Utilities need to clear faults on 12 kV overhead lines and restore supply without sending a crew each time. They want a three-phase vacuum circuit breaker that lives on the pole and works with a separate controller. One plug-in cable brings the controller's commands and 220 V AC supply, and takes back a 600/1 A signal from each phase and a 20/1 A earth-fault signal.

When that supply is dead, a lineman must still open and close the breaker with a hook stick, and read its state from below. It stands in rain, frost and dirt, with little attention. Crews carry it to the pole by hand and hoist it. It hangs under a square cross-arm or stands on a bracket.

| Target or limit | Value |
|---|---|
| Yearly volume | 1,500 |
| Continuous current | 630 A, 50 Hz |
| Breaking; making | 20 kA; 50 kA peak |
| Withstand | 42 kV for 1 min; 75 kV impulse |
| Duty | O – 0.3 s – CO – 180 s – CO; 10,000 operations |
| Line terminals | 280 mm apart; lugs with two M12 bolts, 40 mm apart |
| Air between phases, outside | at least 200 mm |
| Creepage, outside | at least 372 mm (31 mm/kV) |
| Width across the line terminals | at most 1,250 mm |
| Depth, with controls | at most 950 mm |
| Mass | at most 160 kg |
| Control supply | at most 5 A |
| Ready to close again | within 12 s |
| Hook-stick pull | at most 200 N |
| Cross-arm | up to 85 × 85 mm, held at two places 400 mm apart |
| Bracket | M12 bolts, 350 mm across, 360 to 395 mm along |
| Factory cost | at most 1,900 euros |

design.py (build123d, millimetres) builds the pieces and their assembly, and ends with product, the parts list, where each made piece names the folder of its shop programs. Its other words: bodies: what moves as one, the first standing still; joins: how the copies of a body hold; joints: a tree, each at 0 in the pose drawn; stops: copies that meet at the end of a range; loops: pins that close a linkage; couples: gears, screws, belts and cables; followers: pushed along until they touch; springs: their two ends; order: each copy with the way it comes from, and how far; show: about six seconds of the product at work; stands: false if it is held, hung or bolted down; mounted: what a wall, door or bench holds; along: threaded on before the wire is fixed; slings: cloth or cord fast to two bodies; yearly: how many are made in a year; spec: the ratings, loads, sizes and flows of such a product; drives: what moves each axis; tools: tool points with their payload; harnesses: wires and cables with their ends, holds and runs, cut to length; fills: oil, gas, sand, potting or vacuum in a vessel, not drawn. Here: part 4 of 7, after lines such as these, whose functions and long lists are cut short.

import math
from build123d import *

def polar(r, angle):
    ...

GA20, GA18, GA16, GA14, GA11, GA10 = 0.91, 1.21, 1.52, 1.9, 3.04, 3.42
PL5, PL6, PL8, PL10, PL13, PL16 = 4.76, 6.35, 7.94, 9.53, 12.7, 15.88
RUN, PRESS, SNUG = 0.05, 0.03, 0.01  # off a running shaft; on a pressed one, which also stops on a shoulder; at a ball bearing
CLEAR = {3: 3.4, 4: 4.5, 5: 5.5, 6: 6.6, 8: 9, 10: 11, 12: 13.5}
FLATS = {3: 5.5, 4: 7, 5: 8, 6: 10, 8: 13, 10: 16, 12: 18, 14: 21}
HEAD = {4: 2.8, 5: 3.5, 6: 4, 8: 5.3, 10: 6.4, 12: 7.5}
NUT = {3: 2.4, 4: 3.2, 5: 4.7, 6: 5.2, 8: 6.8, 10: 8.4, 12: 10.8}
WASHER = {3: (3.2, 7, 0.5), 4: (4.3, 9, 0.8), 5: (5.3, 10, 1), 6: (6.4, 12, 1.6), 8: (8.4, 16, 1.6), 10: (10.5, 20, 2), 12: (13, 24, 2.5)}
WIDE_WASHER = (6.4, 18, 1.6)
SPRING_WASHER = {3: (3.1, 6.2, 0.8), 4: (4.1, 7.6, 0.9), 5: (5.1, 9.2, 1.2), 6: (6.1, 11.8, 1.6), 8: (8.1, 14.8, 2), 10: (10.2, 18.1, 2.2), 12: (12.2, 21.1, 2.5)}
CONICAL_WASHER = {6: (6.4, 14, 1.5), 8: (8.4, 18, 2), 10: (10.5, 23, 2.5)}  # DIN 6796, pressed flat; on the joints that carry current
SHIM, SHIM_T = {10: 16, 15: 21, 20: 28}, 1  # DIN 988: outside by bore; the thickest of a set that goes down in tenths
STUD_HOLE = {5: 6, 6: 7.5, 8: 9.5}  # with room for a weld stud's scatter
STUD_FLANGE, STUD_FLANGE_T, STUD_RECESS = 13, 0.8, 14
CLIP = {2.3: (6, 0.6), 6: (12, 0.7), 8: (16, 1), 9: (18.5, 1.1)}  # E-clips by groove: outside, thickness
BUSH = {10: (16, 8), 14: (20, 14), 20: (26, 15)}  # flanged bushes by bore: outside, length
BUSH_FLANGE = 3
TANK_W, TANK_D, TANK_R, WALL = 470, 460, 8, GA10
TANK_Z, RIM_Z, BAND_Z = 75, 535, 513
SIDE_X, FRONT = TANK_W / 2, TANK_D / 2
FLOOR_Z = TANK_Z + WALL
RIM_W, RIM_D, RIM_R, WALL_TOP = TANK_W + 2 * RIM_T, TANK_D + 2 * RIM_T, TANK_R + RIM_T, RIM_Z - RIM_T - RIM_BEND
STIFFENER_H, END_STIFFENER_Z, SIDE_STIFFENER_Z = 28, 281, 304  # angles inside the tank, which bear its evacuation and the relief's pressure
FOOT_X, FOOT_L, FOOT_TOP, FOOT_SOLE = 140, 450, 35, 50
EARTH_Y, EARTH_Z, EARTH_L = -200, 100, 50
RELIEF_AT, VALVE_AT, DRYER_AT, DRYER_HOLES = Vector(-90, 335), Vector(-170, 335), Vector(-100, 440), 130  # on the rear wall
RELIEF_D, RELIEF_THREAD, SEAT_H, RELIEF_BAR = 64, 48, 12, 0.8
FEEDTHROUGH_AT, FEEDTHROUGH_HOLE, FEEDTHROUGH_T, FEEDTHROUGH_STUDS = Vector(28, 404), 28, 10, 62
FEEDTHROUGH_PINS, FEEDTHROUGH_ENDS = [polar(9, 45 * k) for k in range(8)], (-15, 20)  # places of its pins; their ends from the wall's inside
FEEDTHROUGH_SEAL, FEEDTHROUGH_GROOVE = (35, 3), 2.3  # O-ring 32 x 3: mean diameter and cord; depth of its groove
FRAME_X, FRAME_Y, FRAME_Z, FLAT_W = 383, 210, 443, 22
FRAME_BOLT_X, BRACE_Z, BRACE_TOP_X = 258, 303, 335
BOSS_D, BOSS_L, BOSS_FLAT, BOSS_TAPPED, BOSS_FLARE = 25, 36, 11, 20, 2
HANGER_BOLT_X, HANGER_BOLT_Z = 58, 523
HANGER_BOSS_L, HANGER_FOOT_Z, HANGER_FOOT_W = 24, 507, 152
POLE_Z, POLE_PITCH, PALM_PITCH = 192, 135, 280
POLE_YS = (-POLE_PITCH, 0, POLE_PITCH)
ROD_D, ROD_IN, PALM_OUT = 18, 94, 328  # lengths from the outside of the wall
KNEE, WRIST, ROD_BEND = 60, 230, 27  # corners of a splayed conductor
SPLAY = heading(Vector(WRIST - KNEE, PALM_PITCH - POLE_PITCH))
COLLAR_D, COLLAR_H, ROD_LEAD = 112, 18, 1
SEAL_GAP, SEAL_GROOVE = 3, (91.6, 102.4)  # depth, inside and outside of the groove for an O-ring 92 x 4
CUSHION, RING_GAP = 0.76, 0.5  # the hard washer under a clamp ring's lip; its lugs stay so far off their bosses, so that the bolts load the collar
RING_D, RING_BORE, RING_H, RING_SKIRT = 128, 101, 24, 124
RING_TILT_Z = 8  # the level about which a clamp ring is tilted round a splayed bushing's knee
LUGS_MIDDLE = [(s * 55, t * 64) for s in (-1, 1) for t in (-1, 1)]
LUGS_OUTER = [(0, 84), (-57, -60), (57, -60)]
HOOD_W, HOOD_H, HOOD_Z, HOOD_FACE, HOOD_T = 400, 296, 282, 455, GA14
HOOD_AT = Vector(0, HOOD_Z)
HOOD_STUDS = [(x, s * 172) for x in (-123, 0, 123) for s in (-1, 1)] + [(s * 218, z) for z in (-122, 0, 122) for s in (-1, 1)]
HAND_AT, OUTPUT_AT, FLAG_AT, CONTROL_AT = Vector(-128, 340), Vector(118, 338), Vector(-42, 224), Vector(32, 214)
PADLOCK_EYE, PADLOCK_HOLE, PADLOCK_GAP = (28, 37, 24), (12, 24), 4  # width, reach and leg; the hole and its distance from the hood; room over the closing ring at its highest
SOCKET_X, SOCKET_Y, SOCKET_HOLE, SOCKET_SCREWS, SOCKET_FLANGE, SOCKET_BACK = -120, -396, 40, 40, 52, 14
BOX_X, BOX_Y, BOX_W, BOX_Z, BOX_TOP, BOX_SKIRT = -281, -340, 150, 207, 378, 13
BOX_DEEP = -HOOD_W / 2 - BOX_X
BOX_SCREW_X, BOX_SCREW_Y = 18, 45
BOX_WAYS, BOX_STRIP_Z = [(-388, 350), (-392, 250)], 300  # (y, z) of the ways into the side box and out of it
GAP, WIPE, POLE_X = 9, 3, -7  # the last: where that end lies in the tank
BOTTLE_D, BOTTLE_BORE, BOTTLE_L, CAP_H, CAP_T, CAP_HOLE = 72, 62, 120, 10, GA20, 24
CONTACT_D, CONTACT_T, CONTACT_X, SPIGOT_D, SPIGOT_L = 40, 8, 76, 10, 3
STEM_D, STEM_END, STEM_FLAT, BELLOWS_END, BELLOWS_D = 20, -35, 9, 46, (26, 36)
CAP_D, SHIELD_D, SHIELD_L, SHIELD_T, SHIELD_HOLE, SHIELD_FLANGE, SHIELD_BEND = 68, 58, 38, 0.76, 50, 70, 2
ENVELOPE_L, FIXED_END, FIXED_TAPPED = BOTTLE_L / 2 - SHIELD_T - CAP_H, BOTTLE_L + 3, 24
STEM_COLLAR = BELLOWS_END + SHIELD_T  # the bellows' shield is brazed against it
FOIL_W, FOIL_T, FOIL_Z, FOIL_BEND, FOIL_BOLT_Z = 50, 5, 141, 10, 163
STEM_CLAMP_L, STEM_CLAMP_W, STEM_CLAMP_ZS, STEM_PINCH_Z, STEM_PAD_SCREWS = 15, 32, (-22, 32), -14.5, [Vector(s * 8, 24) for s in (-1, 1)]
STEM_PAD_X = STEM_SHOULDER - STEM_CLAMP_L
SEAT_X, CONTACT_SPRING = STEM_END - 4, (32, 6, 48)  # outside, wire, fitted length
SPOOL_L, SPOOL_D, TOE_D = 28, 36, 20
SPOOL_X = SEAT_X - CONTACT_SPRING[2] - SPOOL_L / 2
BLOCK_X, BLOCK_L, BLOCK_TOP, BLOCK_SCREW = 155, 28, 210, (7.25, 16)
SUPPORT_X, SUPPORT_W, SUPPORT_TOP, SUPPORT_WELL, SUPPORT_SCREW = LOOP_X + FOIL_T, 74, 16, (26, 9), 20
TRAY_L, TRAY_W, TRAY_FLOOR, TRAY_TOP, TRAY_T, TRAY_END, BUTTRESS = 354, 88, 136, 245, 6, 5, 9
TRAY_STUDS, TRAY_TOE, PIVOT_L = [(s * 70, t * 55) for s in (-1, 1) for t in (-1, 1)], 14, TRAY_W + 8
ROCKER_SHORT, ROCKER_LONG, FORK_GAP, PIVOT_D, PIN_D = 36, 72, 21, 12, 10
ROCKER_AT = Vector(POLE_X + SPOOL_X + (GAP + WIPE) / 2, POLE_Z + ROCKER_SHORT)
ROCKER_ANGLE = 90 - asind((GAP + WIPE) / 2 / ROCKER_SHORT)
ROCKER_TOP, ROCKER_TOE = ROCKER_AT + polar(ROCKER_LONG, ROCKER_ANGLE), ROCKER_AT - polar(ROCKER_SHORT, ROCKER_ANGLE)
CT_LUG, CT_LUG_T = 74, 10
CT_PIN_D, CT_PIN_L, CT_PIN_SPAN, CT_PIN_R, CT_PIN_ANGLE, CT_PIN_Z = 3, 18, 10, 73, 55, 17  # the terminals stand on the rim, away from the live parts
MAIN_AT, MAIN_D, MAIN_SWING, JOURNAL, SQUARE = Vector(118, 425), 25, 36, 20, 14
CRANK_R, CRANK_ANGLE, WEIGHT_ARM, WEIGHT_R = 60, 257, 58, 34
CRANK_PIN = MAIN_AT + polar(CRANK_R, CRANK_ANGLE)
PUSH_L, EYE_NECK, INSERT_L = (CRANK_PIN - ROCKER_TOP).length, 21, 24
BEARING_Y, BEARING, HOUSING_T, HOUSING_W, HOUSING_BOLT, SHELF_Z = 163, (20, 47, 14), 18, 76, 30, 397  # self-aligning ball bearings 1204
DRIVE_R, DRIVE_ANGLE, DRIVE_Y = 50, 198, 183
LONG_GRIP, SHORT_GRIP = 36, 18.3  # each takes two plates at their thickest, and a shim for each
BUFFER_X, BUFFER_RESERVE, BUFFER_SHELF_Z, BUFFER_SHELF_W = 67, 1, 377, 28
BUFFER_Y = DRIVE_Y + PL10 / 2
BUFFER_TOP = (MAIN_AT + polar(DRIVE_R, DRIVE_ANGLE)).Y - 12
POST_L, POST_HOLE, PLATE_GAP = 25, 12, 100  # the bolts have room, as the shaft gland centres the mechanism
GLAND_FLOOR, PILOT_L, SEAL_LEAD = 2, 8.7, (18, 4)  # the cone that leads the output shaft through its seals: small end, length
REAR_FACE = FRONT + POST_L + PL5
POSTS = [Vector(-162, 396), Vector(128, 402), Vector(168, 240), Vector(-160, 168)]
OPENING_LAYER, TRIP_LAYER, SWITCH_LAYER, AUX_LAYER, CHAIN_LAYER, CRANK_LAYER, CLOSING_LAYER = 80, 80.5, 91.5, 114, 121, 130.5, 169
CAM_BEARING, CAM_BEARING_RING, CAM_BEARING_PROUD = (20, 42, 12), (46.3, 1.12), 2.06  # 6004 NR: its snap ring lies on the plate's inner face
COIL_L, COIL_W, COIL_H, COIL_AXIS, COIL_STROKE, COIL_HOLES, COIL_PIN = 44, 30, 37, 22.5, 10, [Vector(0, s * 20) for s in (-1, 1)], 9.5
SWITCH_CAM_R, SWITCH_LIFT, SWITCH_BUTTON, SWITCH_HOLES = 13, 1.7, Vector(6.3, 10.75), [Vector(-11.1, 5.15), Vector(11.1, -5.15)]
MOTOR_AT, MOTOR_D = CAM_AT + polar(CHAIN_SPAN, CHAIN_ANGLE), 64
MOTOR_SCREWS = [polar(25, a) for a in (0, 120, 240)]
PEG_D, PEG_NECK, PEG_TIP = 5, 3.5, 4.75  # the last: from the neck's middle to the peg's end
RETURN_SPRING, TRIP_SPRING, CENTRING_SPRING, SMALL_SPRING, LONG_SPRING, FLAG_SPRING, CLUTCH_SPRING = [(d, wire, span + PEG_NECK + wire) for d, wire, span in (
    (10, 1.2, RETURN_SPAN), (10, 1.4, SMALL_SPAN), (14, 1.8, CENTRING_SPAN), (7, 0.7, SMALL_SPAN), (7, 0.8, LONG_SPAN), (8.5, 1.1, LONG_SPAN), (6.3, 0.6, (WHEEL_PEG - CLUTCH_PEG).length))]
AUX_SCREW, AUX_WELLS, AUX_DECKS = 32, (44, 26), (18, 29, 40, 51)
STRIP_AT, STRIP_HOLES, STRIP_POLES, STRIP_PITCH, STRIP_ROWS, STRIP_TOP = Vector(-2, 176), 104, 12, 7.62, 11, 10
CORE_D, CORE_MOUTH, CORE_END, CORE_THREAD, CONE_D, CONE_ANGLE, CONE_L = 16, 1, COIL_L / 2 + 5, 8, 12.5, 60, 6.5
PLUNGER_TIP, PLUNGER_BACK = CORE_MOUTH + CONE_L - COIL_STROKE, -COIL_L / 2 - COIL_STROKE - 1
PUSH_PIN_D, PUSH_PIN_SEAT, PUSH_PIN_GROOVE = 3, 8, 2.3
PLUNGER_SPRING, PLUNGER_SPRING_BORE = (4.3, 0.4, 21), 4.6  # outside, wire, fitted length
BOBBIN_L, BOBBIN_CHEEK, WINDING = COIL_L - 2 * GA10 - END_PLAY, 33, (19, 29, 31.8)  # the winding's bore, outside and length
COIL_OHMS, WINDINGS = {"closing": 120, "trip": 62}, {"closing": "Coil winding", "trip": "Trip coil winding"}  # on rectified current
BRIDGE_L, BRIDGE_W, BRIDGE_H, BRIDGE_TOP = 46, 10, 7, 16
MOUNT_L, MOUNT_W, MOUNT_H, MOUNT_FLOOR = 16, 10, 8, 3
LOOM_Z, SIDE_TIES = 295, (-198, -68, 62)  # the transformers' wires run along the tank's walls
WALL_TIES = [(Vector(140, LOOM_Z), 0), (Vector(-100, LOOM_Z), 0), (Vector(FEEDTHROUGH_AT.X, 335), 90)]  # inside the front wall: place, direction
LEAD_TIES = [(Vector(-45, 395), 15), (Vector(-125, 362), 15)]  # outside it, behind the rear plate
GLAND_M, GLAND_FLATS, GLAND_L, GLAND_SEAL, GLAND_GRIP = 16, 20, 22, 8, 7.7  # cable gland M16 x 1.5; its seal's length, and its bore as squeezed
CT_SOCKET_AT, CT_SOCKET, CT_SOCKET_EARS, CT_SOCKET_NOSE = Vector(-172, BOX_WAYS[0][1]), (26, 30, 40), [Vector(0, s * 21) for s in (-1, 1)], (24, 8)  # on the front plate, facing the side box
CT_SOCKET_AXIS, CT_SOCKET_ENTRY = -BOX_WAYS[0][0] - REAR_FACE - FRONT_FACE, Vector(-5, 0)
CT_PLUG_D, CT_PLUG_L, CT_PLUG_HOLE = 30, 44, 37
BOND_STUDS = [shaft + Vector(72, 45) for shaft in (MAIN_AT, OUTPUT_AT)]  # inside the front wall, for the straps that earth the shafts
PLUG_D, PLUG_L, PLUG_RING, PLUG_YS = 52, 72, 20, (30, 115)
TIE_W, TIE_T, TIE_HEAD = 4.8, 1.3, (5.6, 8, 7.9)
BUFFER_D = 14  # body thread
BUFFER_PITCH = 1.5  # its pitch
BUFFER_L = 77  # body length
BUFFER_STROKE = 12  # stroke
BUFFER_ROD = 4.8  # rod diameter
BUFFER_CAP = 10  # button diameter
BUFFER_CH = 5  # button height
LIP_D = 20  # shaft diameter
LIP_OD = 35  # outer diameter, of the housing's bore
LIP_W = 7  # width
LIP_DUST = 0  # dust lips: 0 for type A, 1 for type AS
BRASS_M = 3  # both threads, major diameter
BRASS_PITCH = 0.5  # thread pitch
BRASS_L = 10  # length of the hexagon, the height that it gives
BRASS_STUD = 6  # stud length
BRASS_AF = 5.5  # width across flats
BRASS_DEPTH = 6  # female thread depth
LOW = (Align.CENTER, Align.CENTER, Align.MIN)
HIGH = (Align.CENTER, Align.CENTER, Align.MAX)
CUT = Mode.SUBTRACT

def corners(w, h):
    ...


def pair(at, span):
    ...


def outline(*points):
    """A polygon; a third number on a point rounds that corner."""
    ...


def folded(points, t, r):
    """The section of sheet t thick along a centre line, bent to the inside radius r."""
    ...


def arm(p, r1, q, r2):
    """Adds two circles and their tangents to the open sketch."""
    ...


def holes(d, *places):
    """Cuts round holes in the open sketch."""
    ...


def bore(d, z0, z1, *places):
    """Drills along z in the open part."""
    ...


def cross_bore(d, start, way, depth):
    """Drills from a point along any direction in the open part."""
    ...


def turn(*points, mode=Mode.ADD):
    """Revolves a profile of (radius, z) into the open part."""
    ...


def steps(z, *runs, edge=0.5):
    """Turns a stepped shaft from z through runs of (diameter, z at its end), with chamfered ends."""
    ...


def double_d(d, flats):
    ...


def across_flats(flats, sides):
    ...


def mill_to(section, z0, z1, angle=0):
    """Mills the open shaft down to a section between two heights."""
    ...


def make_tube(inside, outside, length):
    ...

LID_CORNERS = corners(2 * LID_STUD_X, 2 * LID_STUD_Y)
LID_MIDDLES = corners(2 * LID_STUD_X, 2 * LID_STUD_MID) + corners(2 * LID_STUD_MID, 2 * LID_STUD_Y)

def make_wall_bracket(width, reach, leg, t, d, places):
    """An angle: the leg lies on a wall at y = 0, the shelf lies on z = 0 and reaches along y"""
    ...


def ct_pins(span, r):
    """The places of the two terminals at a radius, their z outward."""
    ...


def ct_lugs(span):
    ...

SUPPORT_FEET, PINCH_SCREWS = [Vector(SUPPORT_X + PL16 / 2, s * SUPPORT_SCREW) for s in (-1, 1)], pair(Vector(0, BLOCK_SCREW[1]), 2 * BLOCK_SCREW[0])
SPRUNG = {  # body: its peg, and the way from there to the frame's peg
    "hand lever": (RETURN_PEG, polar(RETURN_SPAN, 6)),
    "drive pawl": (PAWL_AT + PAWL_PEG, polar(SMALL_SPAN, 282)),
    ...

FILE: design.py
def make_tray(length, width, deep):
    """Sheet on z = 0 from x = 0, with a flange up at each side and one at the far end, welded at the corners: the side box and its cap."""
    mid, bend = GA16 / 2, 2 * GA16
    y = width / 2 - mid
    with BuildPart() as tray:
        extrude(Plane.YZ * folded([(-y, deep), (-y, mid), (y, mid), (y, deep)], GA16, GA16), length - bend - mid)
        extrude(Plane.XZ * folded([(length - 2 * bend, mid), (length - mid, mid), (length - mid, deep)], GA16, GA16), width / 2 - bend - mid, both=True)
        with Locations((length, -y, bend + mid), (length, y, bend + mid)):  # above the reliefs, the flanges close the corners
            Box(2 * bend, GA16, deep - bend - mid, align=(Align.MAX, Align.CENTER, Align.MIN))
        with Locations((length - mid, 0, bend + mid)):
            Box(GA16, width - bend - 0.6, deep - bend - mid, align=LOW)
    return tray.part


BOX_H = BOX_TOP - 2 * GA16 - BOX_Z


def make_side_box():
    with BuildPart() as box:
        add(make_tray(BOX_H, BOX_W, BOX_DEEP))
        for s in (-1, 1):
            cross_bore(CLEAR[5], (BOX_H, s * BOX_SCREW_Y, BOX_DEEP - BOX_SCREW_X), (-1, 0, 0), GA16)
    return box.part


def make_box_cap():
    return make_tray(BOX_DEEP + 2.5, BOX_W + 5, BOX_SKIRT)


def make_box_bracket():
    return make_wall_bracket(2 * BOX_SCREW_Y + 24, BOX_SCREW_X + 10, 28, PL5, 5, [(s * BOX_SCREW_Y, BOX_SCREW_X) for s in (-1, 1)])


def make_padlock_eye():
    """Stands over the closing ring: a padlock through both bars closing by hand, but not opening."""
    d, out = PADLOCK_HOLE
    return make_wall_bracket(*PADLOCK_EYE, PL5, d, [(0, out)])


def make_nut_plate():
    """Spot welded inside the hood, so that the socket is screwed on from outside."""
    with BuildPart() as plate:
        with BuildSketch():
            RectangleRounded(SOCKET_FLANGE, SOCKET_FLANGE, 5)
            holes(SOCKET_HOLE + 1)
            holes(4, *corners(SOCKET_SCREWS, SOCKET_SCREWS))
        extrude(amount=PL5)
    return plate.part


def make_tie_bridge():
    """Spot welded to a wall; a cable tie passes under it."""
    low, high = GA18 / 2, BRIDGE_H - GA18 / 2
    half = [(BRIDGE_TOP / 2, high), (BRIDGE_TOP / 2 + high - low, low), (BRIDGE_L / 2, low)]
    with BuildPart() as bridge:
        extrude(Plane.XZ * folded([(-x, z) for x, z in half[::-1]] + half, GA18, GA18), BRIDGE_W / 2, both=True)
    return bridge.part


# ---- Bought units


def make_motor_case():
    with BuildPart() as case:
        steps(-122, (58, -42), (MOTOR_D, 0), edge=2)
        bore(12.1, -20, 0)
        bore(5, -12, 0, *MOTOR_SCREWS)
    return case.part


MOTOR_SEAT = CHAIN_LAYER - PLATE_GAP
MOTOR_END = MOTOR_SEAT + PL5 - 0.3


def make_motor_shaft():
    with BuildPart() as shaft:
        steps(-20, (12, MOTOR_END))
        mill_to(double_d(14, 7.95), MOTOR_SEAT, MOTOR_END)
        bore(5, MOTOR_END - 14, MOTOR_END)
    return shaft.part


def make_switch_body():
    with BuildPart() as body:
        with BuildSketch():
            RectangleRounded(27.8, 15.9, 1)
            holes(3.1, *SWITCH_HOLES)
        extrude(amount=10.3)
        cross_bore(3.4, (SWITCH_BUTTON.X, 8, 5.15), (0, -1, 0), 5.45)
        with Locations((-9, -11.5, 5.15)):
            Box(0.5, 9, 4.8)
        with Locations((17.4, 4.5, 5.15), (17.4, -1.5, 5.15)):
            Box(9, 0.5, 4.8)
    return body.part


def make_switch_plunger():
    with BuildPart() as plunger:
        with Locations(Plane(SWITCH_BUTTON + Vector(0, 0, 5.15), z_dir=(0, -1, 0))):
            Cylinder(1.6, 6, align=LOW)
        fillet(plunger.edges().group_by(Axis.Y)[-1], 1)
    return plunger.part


def make_auxiliary_case():
    with BuildPart() as case:
        with BuildSketch():
            RectangleRounded(AUX_WELLS[0], 48, 5)
        extrude(amount=60)
        with BuildSketch():
            SlotCenterToCenter(2 * AUX_SCREW, 14, rotation=90)
            holes(CLEAR[4], (0, -AUX_SCREW), (0, AUX_SCREW))
        extrude(amount=3)
        with Locations(*[p + Vector(0, 0, z) for p in corners(*AUX_WELLS) for z in AUX_DECKS]):  # terminal wells
            Box(12, 10, 8, mode=CUT)
        bore(28, 0, 9)
        bore(20.2, 0, 60)
    return case.part


def make_auxiliary_rotor():
    with BuildPart() as rotor:
        Cylinder(10, 50, align=LOW)
        extrude(double_d(14, 11), 50, mode=CUT)
    return rotor.part


def make_terminal_strip():
    with BuildPart() as strip:
        Box(STRIP_HOLES + 10, 22, 6, align=LOW)
        with GridLocations(STRIP_PITCH, 0, STRIP_POLES + 1, 1):
            Box(1.2, 22, 15, align=LOW)
        with GridLocations(STRIP_PITCH, STRIP_ROWS, STRIP_POLES, 2):
            Cylinder(2.7, STRIP_TOP, align=LOW)
        bore(CLEAR[4], 0, 6, *pair(Vector(), STRIP_HOLES))
    return strip.part


def make_socket():
    with BuildPart() as socket:
        with BuildSketch():
            RectangleRounded(SOCKET_FLANGE, SOCKET_FLANGE, 5)
            holes(CLEAR[4], *corners(SOCKET_SCREWS, SOCKET_SCREWS))
        extrude(amount=3)
        steps(-SOCKET_BACK, (SOCKET_HOLE - 1, 1), (45, 19))
        bore(38, 8, 19)
    return socket.part


def make_socket_cap():
    with BuildPart() as cap:
        steps(9, (58, 22), edge=2)
        bore(6, 9, 22, *[polar(30.5, a) for a in range(0, 360, 20)])  # flutes
        bore(45, 9, 19)
    return cap.part


def make_ct_socket():
    """An angled housing on two ears; the wires enter through its foot. It shorts each transformer before the plug's contacts part."""
    (length, width, height), (nose, reach) = CT_SOCKET, CT_SOCKET_NOSE
    with BuildPart() as socket:
        Box(length, width, height, align=LOW)
        fillet(socket.edges().filter_by(Axis.X).group_by(Axis.Z)[-1], 8)
        with BuildSketch():
            arm(CT_SOCKET_EARS[0], 6, CT_SOCKET_EARS[1], 6)
            holes(CLEAR[4], *CT_SOCKET_EARS)
        extrude(amount=3)
        add(Plane((-length / 2, 0, CT_SOCKET_AXIS), z_dir=(-1, 0, 0)) * make_tube(nose - 5, nose, reach))
    return socket.part


def make_ct_plug():
    """Its long coupling sleeve reaches through the hood into the side box."""
    with BuildPart() as plug:
        steps(0, (CT_PLUG_D, CT_PLUG_L - 6), (16, CT_PLUG_L), edge=1)
        bore(CT_SOCKET_NOSE[0], 0, CT_SOCKET_NOSE[1] + 1)
        bore(4, CT_PLUG_L - 20, CT_PLUG_L, *[polar(CT_PLUG_D / 2 + 1, a) for a in range(0, 360, 30)])  # flutes
    return plug.part


def make_grommet():
    """Its groove takes the hood's wall, from z = 0 down."""
    inside, seat = CT_PLUG_D / 2, CT_PLUG_HOLE / 2
    half = [(inside, 2), (seat + 2.5, 2, 1), (seat + 2.5, 0), (seat, 0)]
    with BuildPart() as grommet:
        turn(*half, *[(p[0], -HOOD_T - p[1], *p[2:]) for p in half[::-1]])
    return grommet.part


def make_cable_plug():
    """The cable enters at z = 0; the coupling ring is at the far end."""
    ring = PLUG_L - PLUG_RING
    with BuildPart() as plug:
        turn((0, 0), (11, 0, 2), (11, 16), (19, 28), (19, ring), (PLUG_D / 2, ring, 2), (PLUG_D / 2, PLUG_L, 1), (0, PLUG_L))
        bore(6, ring, PLUG_L, *[polar(PLUG_D / 2 + 2, a) for a in range(0, 360, 20)])  # flutes
        add(Pos(0, 0, PLUG_L - 11) * make_tube(37.8, 45, 11), mode=CUT)
    return plug.part


def make_cable_tie():
    def girth(beyond):
        r = PLUG_D / 2
        with BuildSketch() as sketch:
            for s in (-1, 1):
                arm((0, 0), r + beyond, (r + PL5, s * FLAT_W / 2), beyond)
            Rectangle(r + PL5 + beyond, FLAT_W, align=(Align.MIN, Align.CENTER))
        return sketch.sketch

    with BuildPart() as tie:
        extrude(girth(TIE_T), TIE_W / 2, both=True)
        with Locations((-(PLUG_D + TIE_HEAD[0]) / 2 - TIE_T / 2, 0)):
            Box(*TIE_HEAD)
        extrude(girth(SNUG), TIE_W, both=True, mode=CUT)
    return tie.part


def make_hex_fitting(thread, length, flats, head, nose, nose_length):
    """A screw-in fitting: its thread points to -z, its hexagon and nose to +z."""
    with BuildPart() as fitting:
        steps(-length, (thread, 0), (nose, head + nose_length))
        extrude(across_flats(flats, 6), head)
    return fitting.part


def make_cable_gland():
    with BuildPart() as gland:
        add(make_hex_fitting(GLAND_M, 8, GLAND_FLATS, 4, GLAND_M, 6))
        extrude(Plane.XY.offset(8) * across_flats(GLAND_FLATS, 6), 8)
        turn((0, 8), (GLAND_FLATS / 2 - 0.2, 8), (GLAND_FLATS / 2 - 0.2, GLAND_L, 4), (0, GLAND_L))
        bore(11, -8, GLAND_L - GLAND_SEAL)
        bore(GLAND_GRIP, 0, GLAND_L)
    return gland.part


def make_dryer():
    with BuildPart() as dryer:
        with BuildSketch():
            RectangleRounded(DRYER_HOLES + 20, 60, 5)
            holes(STUD_HOLE[6], *pair(Vector(), DRYER_HOLES))
        extrude(amount=2)
        Box(DRYER_HOLES - 30, 60, 24, align=LOW)
    return dryer.part


def make_buffer_body():
    high = (Align.CENTER, Align.CENTER, Align.MAX)
    with BuildPart() as body:
        Cylinder(BUFFER_D / 2 - BUFFER_PITCH, BUFFER_L, align=high)
        with Locations((0, 0, -3)):
            Cylinder(BUFFER_D / 2, BUFFER_L - 3 - 0.4 * BUFFER_D, align=high)
        with Locations((0, 0.37 * BUFFER_D + 5, 0.3 * BUFFER_D - BUFFER_L), (0, -0.37 * BUFFER_D - 5, 0.3 * BUFFER_D - BUFFER_L)):
            Box(BUFFER_D, 10, BUFFER_D, align=high, mode=Mode.SUBTRACT)  # spanner flats
        Cylinder(BUFFER_ROD / 2 + 0.1, BUFFER_STROKE + 2 * BUFFER_ROD + 2, align=high, mode=Mode.SUBTRACT)
    return body.part


def make_buffer_rod():
    with BuildPart() as rod:
        with Locations((0, 0, -2 * BUFFER_ROD)):
            Cylinder(BUFFER_ROD / 2, BUFFER_STROKE + 3 + 2 * BUFFER_ROD, align=(Align.CENTER, Align.CENTER, Align.MIN))
        with Locations((0, 0, BUFFER_STROKE + 3)):
            Cylinder(BUFFER_CAP / 2, BUFFER_CH, align=(Align.CENTER, Align.CENTER, Align.MIN))
        chamfer(rod.edges().group_by(Axis.Z)[-1], 0.3 * BUFFER_CH)
    return rod.part


def make_lip_seal():
    r, h, w = LIP_D / 2, (LIP_OD - LIP_D) / 2, LIP_W  # h is the room between shaft and housing
    ring = [(0.93, 0), (1, 0.1), (1, 0.9), (0.93, 1), (0.76, 1), (0.72, 0.95), (0.72, 0.28)]
    # the lip touches the shaft at 0.72 of the width: steep (45 deg) on the oil side, shallow (25 deg) on the air side
    lip = [(0.3, 0.28), (0.25, 0.42), (0.3, 0.56), (0.3, 0.76), (0.36, 0.8), (0.36, 0.88), (0.3, 0.95), (0.23, 0.95), (0, 0.72), (0.205, 0.28), (0.22, 0)]
    with BuildPart() as seal:
        with BuildSketch(Plane.XZ):
            with BuildLine():
                Polyline(*[(r + a * h, b * w) for a, b in ring], *[(r + a * w, b * w) for a, b in lip], close=True)
            make_face()
            with Locations((r + 0.34 * w, 0.66 * w)):
                Circle(0.07 * w)  # the garter spring, in its groove, a little to the air side of the edge
            if LIP_DUST:
                with BuildLine():
                    Polyline(*[(r + a * w, b * w) for a, b in [(0.25, 0.02), (0.25, 0.2), (0, 0.1), (0, 0.04)]], close=True)
                make_face()
        revolve(axis=Axis.Z)
    return seal.part


def make_brass_standoff():
    up, down = (Align.CENTER, Align.CENTER, Align.MIN), (Align.CENTER, Align.CENTER, Align.MAX)
    with BuildPart() as standoff:
        Cylinder(0.59 * BRASS_AF, BRASS_L, align=up)
        chamfer(standoff.edges().filter_by(GeomType.CIRCLE), 0.08 * BRASS_AF)  # turned ends, which cut the hexagon's corners
        with BuildSketch():
            RegularPolygon(BRASS_AF / 2, 6, major_radius=False, rotation=30)
        extrude(amount=BRASS_L, mode=Mode.INTERSECT)
        with Locations((0, 0, BRASS_L)):
            Cylinder(BRASS_M / 2, BRASS_DEPTH, align=down, mode=Mode.SUBTRACT)  # female thread, at its major diameter
        Cylinder(BRASS_M / 2 - 0.65 * BRASS_PITCH, 1.5 * BRASS_PITCH, align=down)  # undercut
        with Locations((0, 0, -1.5 * BRASS_PITCH)):
            Cylinder(BRASS_M / 2, BRASS_STUD - 1.5 * BRASS_PITCH, align=down)  # stud
        chamfer(standoff.edges().group_by(Axis.Z)[0], 0.6 * BRASS_PITCH)
    return standoff.part


def make_tie_mount():
    with BuildPart() as mount:
        with BuildSketch():
            RectangleRounded(MOUNT_L, MOUNT_W, 2)
            holes(CLEAR[4])
        extrude(amount=MOUNT_H)
        bore(7.6, MOUNT_FLOOR, MOUNT_H)
        with Locations(*pair(Vector(0, 0, MOUNT_H - 2.5), MOUNT_L - 5)):  # slots for the tie
            Box(2.8, MOUNT_W, 1.6, mode=CUT)
    return mount.part


def make_snap_bushing(hole, inside, t):
    """t: the thickest panel that its barbs catch behind."""
    r = hole / 2
    with BuildPart() as bushing:
        turn((inside / 2, -t - 4, 0.3), (r - 0.8, -t - 4), (r + 0.4, -t), (r, -t), (r, 0), (r + 1.5, 0), (r + 1.5, 1.6), (inside / 2, 1.6, 1.5))
        with PolarLocations(r, 4):  # slits, which let its barbs spring
            Box(8, 2, 20, align=HIGH, mode=CUT)
    return bushing.part


# ---- Standard parts


def make_bolt(d, length):
    with BuildPart() as bolt:
        add(make_nut(d, HEAD[d]))
        steps(-length, (d, 0.5), (d + 2, HEAD[d]), edge=0.6)
    return bolt.part


def make_nut(d, height=None, flats=None):
    height, r = height or NUT[d], (flats or FLATS[d]) / 2
    with BuildPart() as nut:
        extrude(across_flats(2 * r, 6), height)
        turn((d / 2, 0), (0.98 * r, 0), (1.2 * r, 0.15 * r), (1.2 * r, height - 0.15 * r), (0.98 * r, height), (d / 2, height), mode=Mode.INTERSECT)
    return nut.part


def make_lock_nut():
    with BuildPart() as nut:
        add(make_nut(10))
        turn((5, 8.4), (7.5, 8.4), (6.4, 11.4), (5, 11.4))
    return nut.part


def make_spring_washer(d):
    inside, outside, t = SPRING_WASHER[d]
    with BuildPart() as washer:
        add(make_tube(inside, outside, t))
        with Locations(Location((outside / 2, 0, t / 2), (30, 0, 0))):
            Box(outside / 2, 0.4, 4 * t, mode=CUT)
    return washer.part


def make_cap_screw(d, length):
    head, key = {3: (5.5, 2.5), 4: (7, 3), 6: (10, 5), 8: (13, 6)}[d]
    with BuildPart() as screw:
        steps(-length, (d, 0), (head, d), edge=d / 10)
        extrude(Plane.XY.offset(d) * across_flats(key, 6), -0.55 * d, mode=CUT)
    return screw.part


def make_set_screw(d, length):
    """Its point stands on z = 0."""
    with BuildPart() as screw:
        steps(0, (d, length))
        extrude(Plane.XY.offset(length) * across_flats(d / 2, 6), -0.6 * d, mode=CUT)
    return screw.part


def make_weld_stud(d, length, collar=STUD_FLANGE_T):
    with BuildPart() as stud:
        turn((0, 0), (STUD_FLANGE / 2, 0), (STUD_FLANGE / 2, collar), (d / 2, collar), (d / 2, length - 0.5), (d / 2 - 0.5, length), (0, length))
    return stud.part


def make_dowel(d, length):
    with BuildPart() as dowel:
        steps(0, (d, length))
    return dowel.part


def make_peg(length):
    """A grooved pin with a neck for a spring's hook."""
    with BuildPart() as peg:
        steps(0, (PEG_D, length - 6), (PEG_NECK, length - 3.5), (PEG_D, length), edge=0.3)
    return peg.part


def make_shim(d):
    return make_tube(d, SHIM[d], SHIM_T)


def make_clip(groove):
    outside, t = CLIP[groove]
    with BuildPart() as clip:
        with BuildSketch():
            Circle(outside / 2)
            holes(groove)
            add(outline((0, -0.36 * groove), (outside, -0.6 * groove), (outside, 0.6 * groove), (0, 0.36 * groove)), mode=CUT)
        extrude(amount=t)
    return clip.part


def make_bush(d):
    outside, length = BUSH[d]
    with BuildPart() as bush:
        steps(BUSH_FLANGE - length, (outside, 0), (outside + 6, BUSH_FLANGE), edge=0.3)
        bore(d, -length, length)
    return bush.part


def make_cam_bearing_outer():
    outside, t = CAM_BEARING_RING
    with BuildPart() as ring:
        add(make_tube(28.1, *CAM_BEARING[1:]))
        with Locations((0, 0, CAM_BEARING[2] - CAM_BEARING_PROUD)):
            add(make_tube(CAM_BEARING[1] - 2, outside, t))
    return ring.part


def make_rivet():
    with BuildPart() as rivet:
        turn((0, -5.83), (2.6, -5.83, 1.6), (2.6, -4.03), (1.5, -4.03), (1.5, 0), (2.6, 0), (2.6, 1.8, 1.6), (0, 1.8))
    return rivet.part


# ---- Layout: where each copy stands, what carries it, how it is joined, and when it goes in

PLACES, BODIES, JOINS, SPRINGS = {}, {"frame": []}, [], []
UP, DOWN, OUT, BACK, RIGHT, LEFT = Vector(0, 0, 1), Vector(0, 0, -1), Vector(0, -1, 0), Vector(0, 1, 0), Vector(1, 0, 0), Vector(-1, 0, 0)
FLIP = Rot(180, 0, 0)


def put(piece, at, body="frame"):
    PLACES.setdefault(piece, []).append(at)
    name = f"{piece}-{len(PLACES[piece])}"
    BODIES.setdefault(body, []).append(name)
    return name


def fit(order, piece, places, way=None, travel=40, body="frame", join=None, then=(), **how):
    """Places copies and adds their steps. way: where they come from, their own z if left out; then: further moves outward; join: (kind, copies joined to)."""
    places = places if isinstance(places, list) else [places]
    names = [put(piece, at, body) for at in places]
    ways = [tuple(round(v, 5) for v in (Plane(at).z_dir if way is None else way)) for at in places]
    for w in dict.fromkeys(ways):
        straight = {"path": [Vector(w) * travel, *then]} if then else {"from": w, "travel": travel}
        order.append({"put": [n for n, v in zip(names, ways) if v == w], **(how or straight)})
    if join:
        JOINS.extend([name, other, join[0]] for name in names for other in join[1:])
    return names[0] if len(names) == 1 else names


def unit(order, name, way=UP, travel=100, **how):
    """Adds a group that is built aside, and gives the list for its steps."""
    own = []
    order += [{"group": name, "steps": own}, {"put": ["@" + name], **(how or {"from": way, "travel": travel})}]
    return own


def lifted(places, z):
    return [at * Pos(0, 0, z) for at in places]


def washers(order, d, places, flat, lock, **how):
    """Gives the places on top of them."""
    for piece, sizes in [("Washer", WASHER)] * flat + [("Spring washer", SPRING_WASHER)] * lock:
        fit(order, f"{piece} M{d}", places, **how)
        places = lifted(places, sizes[d][2])
    return places


def bolts(order, d, length, places, body="frame", washer=True, kind="Bolt", then=(), lock=True):
    how = {"travel": length + 2, "body": body, "then": then}
    return fit(order, f"{kind} M{d}x{length}", washers(order, d, places, washer, lock, **how), **how)


def current_bolts(order, d, length, places, body="frame", kind="Screw"):
    """Conical washers keep the pressure on a joint that carries current."""
    fit(order, f"Conical washer M{d}", places, travel=length + 2, body=body)
    bolts(order, d, length, lifted(places, CONICAL_WASHER[d][2]), body, washer=False, kind=kind, lock=False)


def shims(order, at, count, body="frame", d=JOURNAL, travel=180, **how):
    """As drawn for plate of the nominal thickness; thinner ones are picked to leave 0.2 to 0.5 of end play."""
    for k in range(count):
        fit(order, "Shim" if d == JOURNAL else f"Shim {d}", at * Pos(0, 0, k * SHIM_T), travel=travel, body=body, **how)


def nuts(order, d, places, body="frame", travel=20, then=(), lock=True):
    how = {"travel": travel, "body": body, "then": then}
    return fit(order, f"Nut M{d}", washers(order, d, places, True, lock, **how), **how)


def end_bolt(order, at, body, then=(), length=12):
    """Holds a crank or lever on a shaft's end."""
    fit(order, "Wide washer M6", at, travel=10, body=body, then=then)
    bolts(order, 6, length, lifted([at], WIDE_WASHER[2]), body, washer=False, then=then)


def clip(order, groove, at, body="frame"):
    return fit(order, f"E-clip {groove}", at, -Plane(at).x_dir, 16, body)


def shimmed_clip(order, at, count, body="frame", then=()):
    """Ends a pin that carries plates, with shims to suit their thickness."""
    shims(order, at * Pos(0, 0, -count * SHIM_T), count, body, PIN_D, 5, then=then)
    clip(order, 8, at, body)


def pin(order, piece, grip, at, body, count, then=(), shim_way=()):
    name = fit(order, piece, at, -Plane(at).z_dir, grip + 8, body, then=then)
    shimmed_clip(order, at * Pos(0, 0, grip), count, body, [*shim_way, *then])
    return name


def spring(order, piece, a, b, hook=0, body=None, **how):
    """A spring between the points a and b, each (body, point). hook: how far its hook reaches past a, round a pin that points to the front."""
    way = (b[1] - a[1]).normalized()
    name = fit(order, piece, facing(a[1] - way * hook, way, BACK.cross(way)), body=body or a[0], **how)
    SPRINGS.append({"copy": name, "from": a, "to": b})
    return name


def facing(point, way, x_dir=None):
    return Location(Plane(origin=point, x_dir=x_dir, z_dir=way))


def front(at, depth, angle=0):
    """A place on the front view: its z points at the viewer."""
    return facing((at.X, -depth, at.Y), OUT, RIGHT) * Rot(0, 0, angle)


def layer(at, z=0, angle=0):
    return front(at, REAR_FACE + z, angle)


def on_side(side, y, z, inside=False):
    """A place on a side wall: its z points away from the wall, its y up."""
    way = -side if inside else side
    return facing((side * (SIDE_X - WALL * inside), y, z), (way, 0, 0), (0, way, 0))


def spread(at, points, z=0):
    return [at * Pos(Vector(p) + Vector(0, 0, z)) for p in points]


TRANSFORMERS = [("Phase CT", on_side(1, y, POLE_Z, True), 0, 1) for y in POLE_YS] + [("Earth fault CT", on_side(-1, 0, POLE_Z, True), 2 * POLE_PITCH, -1)]
HANGER_Y = RIM_D / 2 + HANGER_BOSS_L
DRYER_PLACE = front(DRYER_AT, WALL - FRONT)
FEEDTHROUGH_PLACE = front(FEEDTHROUGH_AT, FRONT - WALL) * FLIP
BOND_PLACES = [front(at, FRONT - WALL) * FLIP for at in BOND_STUDS]
BOX_STRIP = facing((-HOOD_W / 2 - STUD_FLANGE_T, BOX_Y, BOX_STRIP_Z), LEFT, OUT)
SOCKET_PLACE = Pos(SOCKET_X, SOCKET_Y, HOOD_Z - HOOD_H / 2) * FLIP
HOOD_EARTH = Pos(SOCKET_X + 55, SOCKET_Y - 20, HOOD_Z - HOOD_H / 2 + HOOD_T)
PAST_SHAFT = [LEFT * 150, UP * 300]  # the way out of the tank from under the main shaft

def weld_tank(order):
    floor = fit(order, "Tank floor", Pos(0, 0, TANK_Z))
    fit(order, "Weld stud M8x25", [Pos(x, pole + y, FLOOR_Z) for pole in POLE_YS for x, y in TRAY_STUDS], join=("weld", floor))
    fit(order, "Foot", [Rot(0, 0, a) * Pos(FOOT_X, 0, 0) for a in (0, 180)], DOWN, join=("weld", floor))
    shell = fit(order, "Tank shell", Pos(), join=("weld", floor))
    rear = fit(order, "Tank rear wall", Rot(0, 0, 180), join=("weld", floor, shell))
    weld, side_weld = ("weld", shell), {1: ("weld", shell), -1: ("weld", rear)}
    fit(order, "Side stiffener", facing((0, 0, FLOOR_Z), RIGHT, BACK), UP, 480, join=("weld", floor))
    ends = [fit(order, "End stiffener", Rot(0, 0, a) * Pos(0, FRONT - WALL, END_STIFFENER_Z) * FLIP, UP, 300, join=("weld", wall)) for a, wall in ((180, shell), (0, rear))]
    for s in (-1, 1):
        fit(order, "Side stiffener", Location((s * (SIDE_X - WALL), 0, SIDE_STIFFENER_Z), 90 * s), UP, 300, join=side_weld[s])
    for _, at, span, side in TRANSFORMERS:
        fit(order, "Weld stud M6x20", spread(at, ct_lugs(span)), join=side_weld[side])
    fit(order, "Weld stud M6x16", spread(DRYER_PLACE, pair(Vector(), DRYER_HOLES)), join=("weld", rear))
    fit(order, "Weld stud M6x20", spread(FEEDTHROUGH_PLACE, pair(Vector(), FEEDTHROUGH_STUDS)), join=weld)
    on_front = [front(at, FRONT - WALL, angle) * FLIP for at, angle in WALL_TIES] + [front(at, FRONT, angle) for at, angle in LEAD_TIES]
    for wall, places in ((shell, [on_side(1, y, LOOM_Z, True) for y in SIDE_TIES]), (rear, [on_side(-1, y, LOOM_Z, True) for y in SIDE_TIES]), (shell, on_front)):
        fit(order, "Tie bridge", places, join=("weld", wall), then=[UP * 300])
    for s, wall in ((-1, shell), (1, rear)):
        fit(order, "Bearing shelf", Location((MAIN_AT.X, s * (FRONT - WALL), SHELF_Z - PL8), 90 + 90 * s), OUT * s, join=("weld", wall))
    shelf = fit(order, "Buffer shelf", Pos(BUFFER_X, FRONT - WALL, BUFFER_SHELF_Z) * FLIP, OUT, join=("weld", rear), then=PAST_SHAFT)
    gussets = [facing((BUFFER_X + x, FRONT - WALL, END_STIFFENER_Z), LEFT, OUT) for x in (-BUFFER_SHELF_W / 2, BUFFER_SHELF_W / 2 + WALL)]
    fit(order, "Buffer gusset", gussets, OUT, 60, join=("weld", rear, shelf, ends[1]), then=PAST_SHAFT)
    fit(order, "Weld stud M6x16", BOND_PLACES, join=weld)
    rim = fit(order, "Rim flange", Pos(0, 0, RIM_Z), join=("weld", shell, rear))
    fit(order, "Weld stud M8x35", spread(Pos(), LID_CORNERS + LID_MIDDLES, RIM_Z), join=("weld", rim))
    for s in (-1, 1):
        fit(order, "Hanger boss", [facing((s * HANGER_BOLT_X, t * RIM_D / 2, HANGER_BOLT_Z), BACK * t) for t in (-1, 1)], join=("weld", rim))
        fit(order, "Frame boss", [facing((s * SIDE_X, t * (y - BOSS_FLAT), z), RIGHT * s, BACK * t) for t in (-1, 1) for y, z in ((FRAME_Y - PL5, FRAME_Z), (FRAME_Y, BRACE_Z))], join=side_weld[s])
        fit(order, "Ring boss", [at for y in POLE_YS for at in spread(on_side(s, y, POLE_Z), LUGS_OUTER if y else LUGS_MIDDLE)], join=side_weld[s])
    fit(order, "Mechanism post", [front(p, FRONT) for p in POSTS], join=weld)  # in a fixture that plugs into the gland's hole
    fit(order, "Weld stud M6x16", spread(front(HOOD_AT, FRONT), HOOD_STUDS), join=weld)
    fit(order, "Shaft gland", front(OUTPUT_AT, FRONT), join=weld)
    fit(order, "Earth boss", on_side(-1, EARTH_Y, EARTH_Z), join=side_weld[-1])
    fit(order, "Relief seat", front(RELIEF_AT, -FRONT) * FLIP, join=("weld", rear))
    fit(order, "Valve seat", front(VALVE_AT, -FRONT) * FLIP, join=("weld", rear))


def fit_buffer(order, button, nut, body, travel):
    """A buffer that is pushed in but for its reserve. button: the place of its face; it is screwed in from its nut's side."""
    at = button * Pos(0, 0, -BUFFER_CH - 3 - BUFFER_RESERVE)
    order.append({"put": [put("Buffer body", at), put("Buffer rod", at * Pos(0, 0, BUFFER_RESERVE - BUFFER_STROKE), body)], "from": Plane(nut).z_dir, "travel": travel})
    fit(order, "Buffer nut", nut, travel=50)


def fit_tank(order):
    between = front(OUTPUT_AT, FRONT + GLAND_FLOOR + LIP_W)
    for at in (between * FLIP, between):  # one lip keeps the gas in, the other the air out in a frost; grease lies between them
        fit(order, "Shaft seal", at, OUT, join=("press", "Shaft gland-1"))
    fit(order, "Bursting disc", front(RELIEF_AT, -FRONT - SEAT_H) * FLIP)
    fit(order, "Fill valve", front(VALVE_AT, -FRONT - SEAT_H) * FLIP)
    own = unit(order, "feedthrough", BACK, 40)
    pins = fit(own, "Feedthrough pin", spread(FEEDTHROUGH_PLACE, FEEDTHROUGH_PINS))
    fit(own, "Feedthrough", FEEDTHROUGH_PLACE, in_place="poured", join=("overmould", *pins))
    fit(own, "Feedthrough seal", FEEDTHROUGH_PLACE * Pos(0, 0, FEEDTHROUGH_GROOVE / 2), OUT)
    nuts(order, 6, spread(FEEDTHROUGH_PLACE, pair(Vector(), FEEDTHROUGH_STUDS), FEEDTHROUGH_T))
    bolts(order, 12, 20, lifted([on_side(-1, EARTH_Y, EARTH_Z)], EARTH_L))
    fit_buffer(order, Pos(BUFFER_X, BUFFER_Y, BUFFER_TOP), Pos(BUFFER_X, BUFFER_Y, BUFFER_SHELF_Z), "buffer rod", 250)
    for k, (name, at, span, side) in enumerate(TRANSFORMERS):
        own = unit(order, f"transformer {k + 1}", path=[LEFT * side * 200, UP * 450])
        core = fit(own, name + " core", at)
        winding = fit(own, name + " winding", at, in_place="wound", join=("glue", core))  # taped, and bonded by the resin
        fit(own, "Solder pin", [at * p for p in ct_pins(span, CT_PIN_R - CT_PIN_L)], join=("solder", winding))
        fit(own, name + " case", at, in_place="poured", join=("overmould", winding))
        nuts(order, 6, spread(at, ct_lugs(span), CT_LUG_T), travel=60)


def build_interrupter(order, along, phase):
    """along(x): the place on the pole's axis, its z toward the fixed end. All seams are brazed at once under vacuum, with silver-copper 72/28 on nickel-plated steel."""
    stem = f"stem {phase}"
    moving = fit(order, "Moving stem", along(0), body=stem)
    fit(order, "Bellows shield", along(STEM_COLLAR) * FLIP, LEFT, 90, body=stem, join=("braze", moving))
    fit(order, "Contact", along(CONTACT_X - GAP) * FLIP, RIGHT, body=stem, join=("braze", moving))
    bellows = spring(order, "Bellows", ("frame", along(CAP_T).position), (stem, along(BELLOWS_END).position), way=LEFT, travel=90)  # its cuff is also brazed to the stem's spigot
    cap = fit(order, "End cap", along(0), LEFT, join=("braze", bellows))
    own = unit(order, f"envelope {phase}", RIGHT)
    envelope = fit(own, "Envelope", along(CAP_H), join=("braze", cap))
    shield = fit(own, "Arc shield", along(BOTTLE_L / 2 - SHIELD_L), RIGHT, join=("braze", envelope))
    shield = fit(own, "Arc shield", along(BOTTLE_L / 2 + SHIELD_L) * FLIP, RIGHT, join=("braze", shield))
    envelope = fit(own, "Envelope", along(BOTTLE_L - CAP_H) * FLIP, RIGHT, 60, join=("braze", shield))
    own = unit(order, f"fixed end {phase}", RIGHT)
    fixed = fit(own, "Fixed stem", along(0))
    lined = unit(own, f"fixed cap {phase}", LEFT, 50)
    far_cap = fit(lined, "End cap", along(BOTTLE_L) * FLIP, join=("braze", fixed, envelope))
    fit(lined, "Getter", along(BOTTLE_L - CAP_T) * FLIP, join=("weld", far_cap))  # spot welded
    fit(own, "Mirrored contact", along(CONTACT_X), LEFT, join=("braze", fixed))
    return cap


def build_pole(order, y, phase):
    def along(x):
        return facing((POLE_X + x, y, POLE_Z), RIGHT, BACK)

    stem, rocker, rod = f"stem {phase}", f"rocker {phase}", f"rod {phase}"
    box = fit(order, "Insulating box", Pos(0, y, POLE_Z))
    path = unit(order, f"current path {phase}", UP, 120)
    cap = build_interrupter(unit(path, f"interrupter {phase}"), along, phase)
    fit(path, "Stem guide", along(0), LEFT, join=("glue", cap))
    fit(path, "Stem clamp", Pos(POLE_X + STEM_PAD_X, y, POLE_Z), LEFT, body=stem, join=("clamp", BODIES[stem][0]))
    current_bolts(path, 6, 30, [facing((POLE_X + STEM_PAD_X + STEM_CLAMP_L / 2, y + STEM_CLAMP_W / 2, POLE_Z + STEM_PINCH_Z), BACK)], stem)
    fit(path, "Flexible link", Pos(0, y, POLE_Z), LEFT)
    current_bolts(path, 6, 20, [at * FLIP for at in spread(along(STEM_PAD_X - FOIL_T), STEM_PAD_SCREWS)], stem)
    own = unit(path, f"contact spring {phase}", path=[LEFT * 25, UP * 60])
    fit(own, "Spring stud", along(0), body=stem)  # set in the stem with thread locker
    spring(own, "Contact spring", (stem, along(SEAT_X).position), (f"spool {phase}", along(SPOOL_X + SPOOL_L / 2).position), way=LEFT, travel=100)
    fit(own, "Spool", along(SPOOL_X), LEFT, 60, f"spool {phase}")
    back = along(SPOOL_X - SPOOL_L / 2) * FLIP
    fit(own, "Washer M10", back, body=stem)
    fit(own, "Lock nut M10", lifted([back], WASHER[10][2]), body=stem)
    fit(path, "Flexible loop", Pos(0, y, POLE_Z), RIGHT)
    fit(path, "Stem support", Pos(0, y, POLE_Z), RIGHT, 60)
    current_bolts(path, 10, 30, [along(FIXED_END + FOIL_T + PL16 - SUPPORT_WELL[1])], kind="Bolt")
    for s, pad, length in ((-1, 0, 30), (1, FOIL_T, 35)):  # each clamp floats on its foils; its screws are tightened once the conductor is in
        fit(path, "Terminal clamp", Pos(s * BLOCK_X, y, POLE_Z), RIGHT * s)
        current_bolts(path, 6, length, spread(Pos(s * BLOCK_X, y, BLOCK_TOP), PINCH_SCREWS, pad))
    current_bolts(path, 8, 20, [facing((BLOCK_L / 2 - BLOCK_X + FOIL_T, y, FOIL_BOLT_Z), RIGHT, BACK)], kind="Bolt")
    bolts(order, 8, 20, spread(Pos(0, y, TRAY_FLOOR - TRAY_T) * FLIP, SUPPORT_FEET), kind="Screw")
    own = unit(order, rocker)
    hub = fit(own, "Rocker hub", front(ROCKER_AT, -y), body=rocker)
    for z, way in ((FORK_GAP / 2, OUT), (-FORK_GAP / 2 - PL6, BACK)):
        fit(own, "Rocker plate", front(ROCKER_AT, z - y, ROCKER_ANGLE), way, body=rocker, join=("weld", hub))
    fit(order, "Rocker pivot", front(ROCKER_AT, -y - PIVOT_L / 2), travel=100, join=("glue", box))
    way = front(CRANK_PIN, 0).position - front(ROCKER_TOP, 0).position
    start = facing(front(ROCKER_TOP, -y).position, way, BACK.cross(way))
    ends = [start, start * Pos(0, 0, PUSH_L) * FLIP]
    own = unit(order, rod)
    inserts = fit(own, "Rod insert", lifted(ends, EYE_NECK), UP, body=rod)
    fit(own, "Insulating rod", start, body=rod, join=("overmould", *inserts))
    for end in ends:
        fit(own, "Thin nut M10", end * Pos(0, 0, EYE_NECK) * FLIP, body=rod)
        fit(own, "Rod eye", end, -Plane(end).z_dir, body=rod)
    pin(order, "Long pin", LONG_GRIP, front(ROCKER_TOP, -y - FORK_GAP / 2 - PL6, -90), rocker, 2)


def fit_bushing(order, side, y):
    wall = on_side(side, y, POLE_Z)
    at, kind = wall * Rot(0, 0, 180 * (y * side < 0)), "Splayed" if y else "Straight"
    own = unit(order, f"bushing {len(PLACES.get('O-ring', [])) + 1}", RIGHT * side)
    rod = fit(own, kind + " conductor", at)
    core = fit(own, kind + " core", at, join=("overmould", rod))
    fit(own, kind + " sheds", at, join=("overmould", core, rod))
    fit(own, "O-ring", wall * Pos(0, 0, SEAL_GAP / 2), LEFT * side, 100)
    fit(own, "Collar cushion", wall * Pos(0, 0, COLLAR_H - CUSHION), in_place="threaded")
    lugs = LUGS_OUTER if y else LUGS_MIDDLE
    if y:
        own = Plane(at)
        rise = KNEE - RING_TILT_Z
        tilt = {"at": own.from_local_coords((rise / math.tan(math.radians(SPLAY / 2)), 0, RING_TILT_Z)), "axis": own.y_dir, "angle": SPLAY}
        sheds = own.x_dir * (PALM_PITCH - POLE_PITCH) + own.z_dir * (WRIST - KNEE)
        fit(order, "Three-lug ring", wall, turn=tilt, path=[sheds * (1 - rise / sheds.length), own.z_dir * 180])
    else:
        fit(order, "Four-lug ring", wall, travel=PALM_OUT + 10)
    bolts(order, 8, 20, spread(wall, lugs, RING_H))  # drawn up evenly to 4 N m, 2.4 kN each, with thread locker
    return rod


def fit_main_shaft(order):
    body = "main shaft"
    own = unit(order, body, UP, 200)
    shaft = fit(own, "Main shaft", front(MAIN_AT, 0, DRIVE_ANGLE), body=body)
    for depth in sorted((z - y for y in POLE_YS for z in (FORK_GAP / 2, -FORK_GAP / 2 - PL6)), key=abs):
        fit(own, "Pole crank", front(MAIN_AT, depth, CRANK_ANGLE), OUT if depth > 0 else BACK, 220, body, ("weld", shaft))
    for s in (1, -1):
        turned = Rot(0, 90 - 90 * s, 0)
        at = front(MAIN_AT, s * BEARING_Y) * turned
        inner, outer = put("Bearing inner ring", at, body), put("Bearing outer ring", at)
        own.append({"put": [inner, outer], "from": OUT * s, "travel": 40})
        JOINS.append([inner, shaft, "press"])
        fit(own, "Bearing block", at)
        at = front(MAIN_AT, s * DRIVE_Y, DRIVE_ANGLE) * Rot(90 - 90 * s, 0, 0)
        fit(own, "Drive crank", at, body=body)
        end_bolt(own, at * Pos(0, 0, PL10), body)
    bolts(order, 6, 65, spread(Pos(MAIN_AT.X, 0, 2 * MAIN_AT.Y - SHELF_Z), corners(2 * HOUSING_BOLT, 2 * BEARING_Y + HOUSING_T)), kind="Screw")
    for y in POLE_YS:
        pin(order, "Long pin", LONG_GRIP, front(CRANK_PIN, -y) * Rot(180 * (y > 0), 0, 0) * Pos(0, 0, -FORK_GAP / 2 - PL6), body, 2, PAST_SHAFT)


def peg(order, body, length, z, into, backward=False):
    at = layer(SPRUNG[body][0], z) * Rot(180 * backward, 0, 0)
    fit(order, f"Spring peg 5x{length}", at, body=body, join=("press", into))


def small_spring(order, body, z, way, ends=None):
    at, reach = ends or SPRUNG[body]
    kinds = {"hand lever": ("Return spring", RETURN_SPRING), "trip latch": ("Trip latch spring", TRIP_SPRING), "half shaft": ("Reset spring", LONG_SPRING),
             "charge flag": ("Flag spring", FLAG_SPRING), "control handle": ("Centring spring", CENTRING_SPRING)}
    piece, (_, wire, _) = kinds.get(body, ("Latch spring", SMALL_SPRING))
    spring(order, piece, ("frame", layer(at + reach, z).position), (body, layer(at, z).position), (PEG_NECK + wire) / 2, way=way, travel=5)


def build_solenoid(order, at, duty):
    axis, body = at * Pos(0, 0, COIL_AXIS) * Rot(0, 90, 0), f"{duty} plunger"
    rearward = -Plane(axis).z_dir
    fit(order, "Coil frame", at)
    own = unit(order, f"{duty} coil", Plane(at).z_dir, COIL_W)
    bobbin = fit(own, "Coil bobbin", axis)
    winding = fit(own, WINDINGS[duty], axis * Pos(0, 0, -WINDING[2] / 2), in_place="wound", join=("glue", bobbin))  # varnished
    fit(own, "Coil wrap", axis * Pos(0, 0, -WINDING[2] / 2), in_place="wound", join=("glue", winding))
    fit(order, "Coil core", axis, rearward, 50)
    fit(order, "Thin nut M8", axis * Pos(0, 0, COIL_L / 2))
    seats = [(axis * Pos(0, 0, PLUNGER_TIP + z)).position for z in (PLUNGER_SPRING[2], 0)]
    spring(order, "Plunger spring", *zip(("frame", body), seats), way=rearward)
    own = unit(order, body, rearward, 50)
    plunger = fit(own, "Coil plunger", axis, body=body)
    fit(own, "Push pin", axis, body=body, join=("press", plunger))
    clip(order, PUSH_PIN_GROOVE, axis * Pos(0, 0, CORE_END), body)


def fit_solenoid(order, at, duty):
    build_solenoid(unit(order, f"{duty} solenoid", Plane(at).z_dir, 40), at, duty)
    bolts(order, 4, 8, spread(at, COIL_HOLES, GA10), washer=False, kind="Screw")
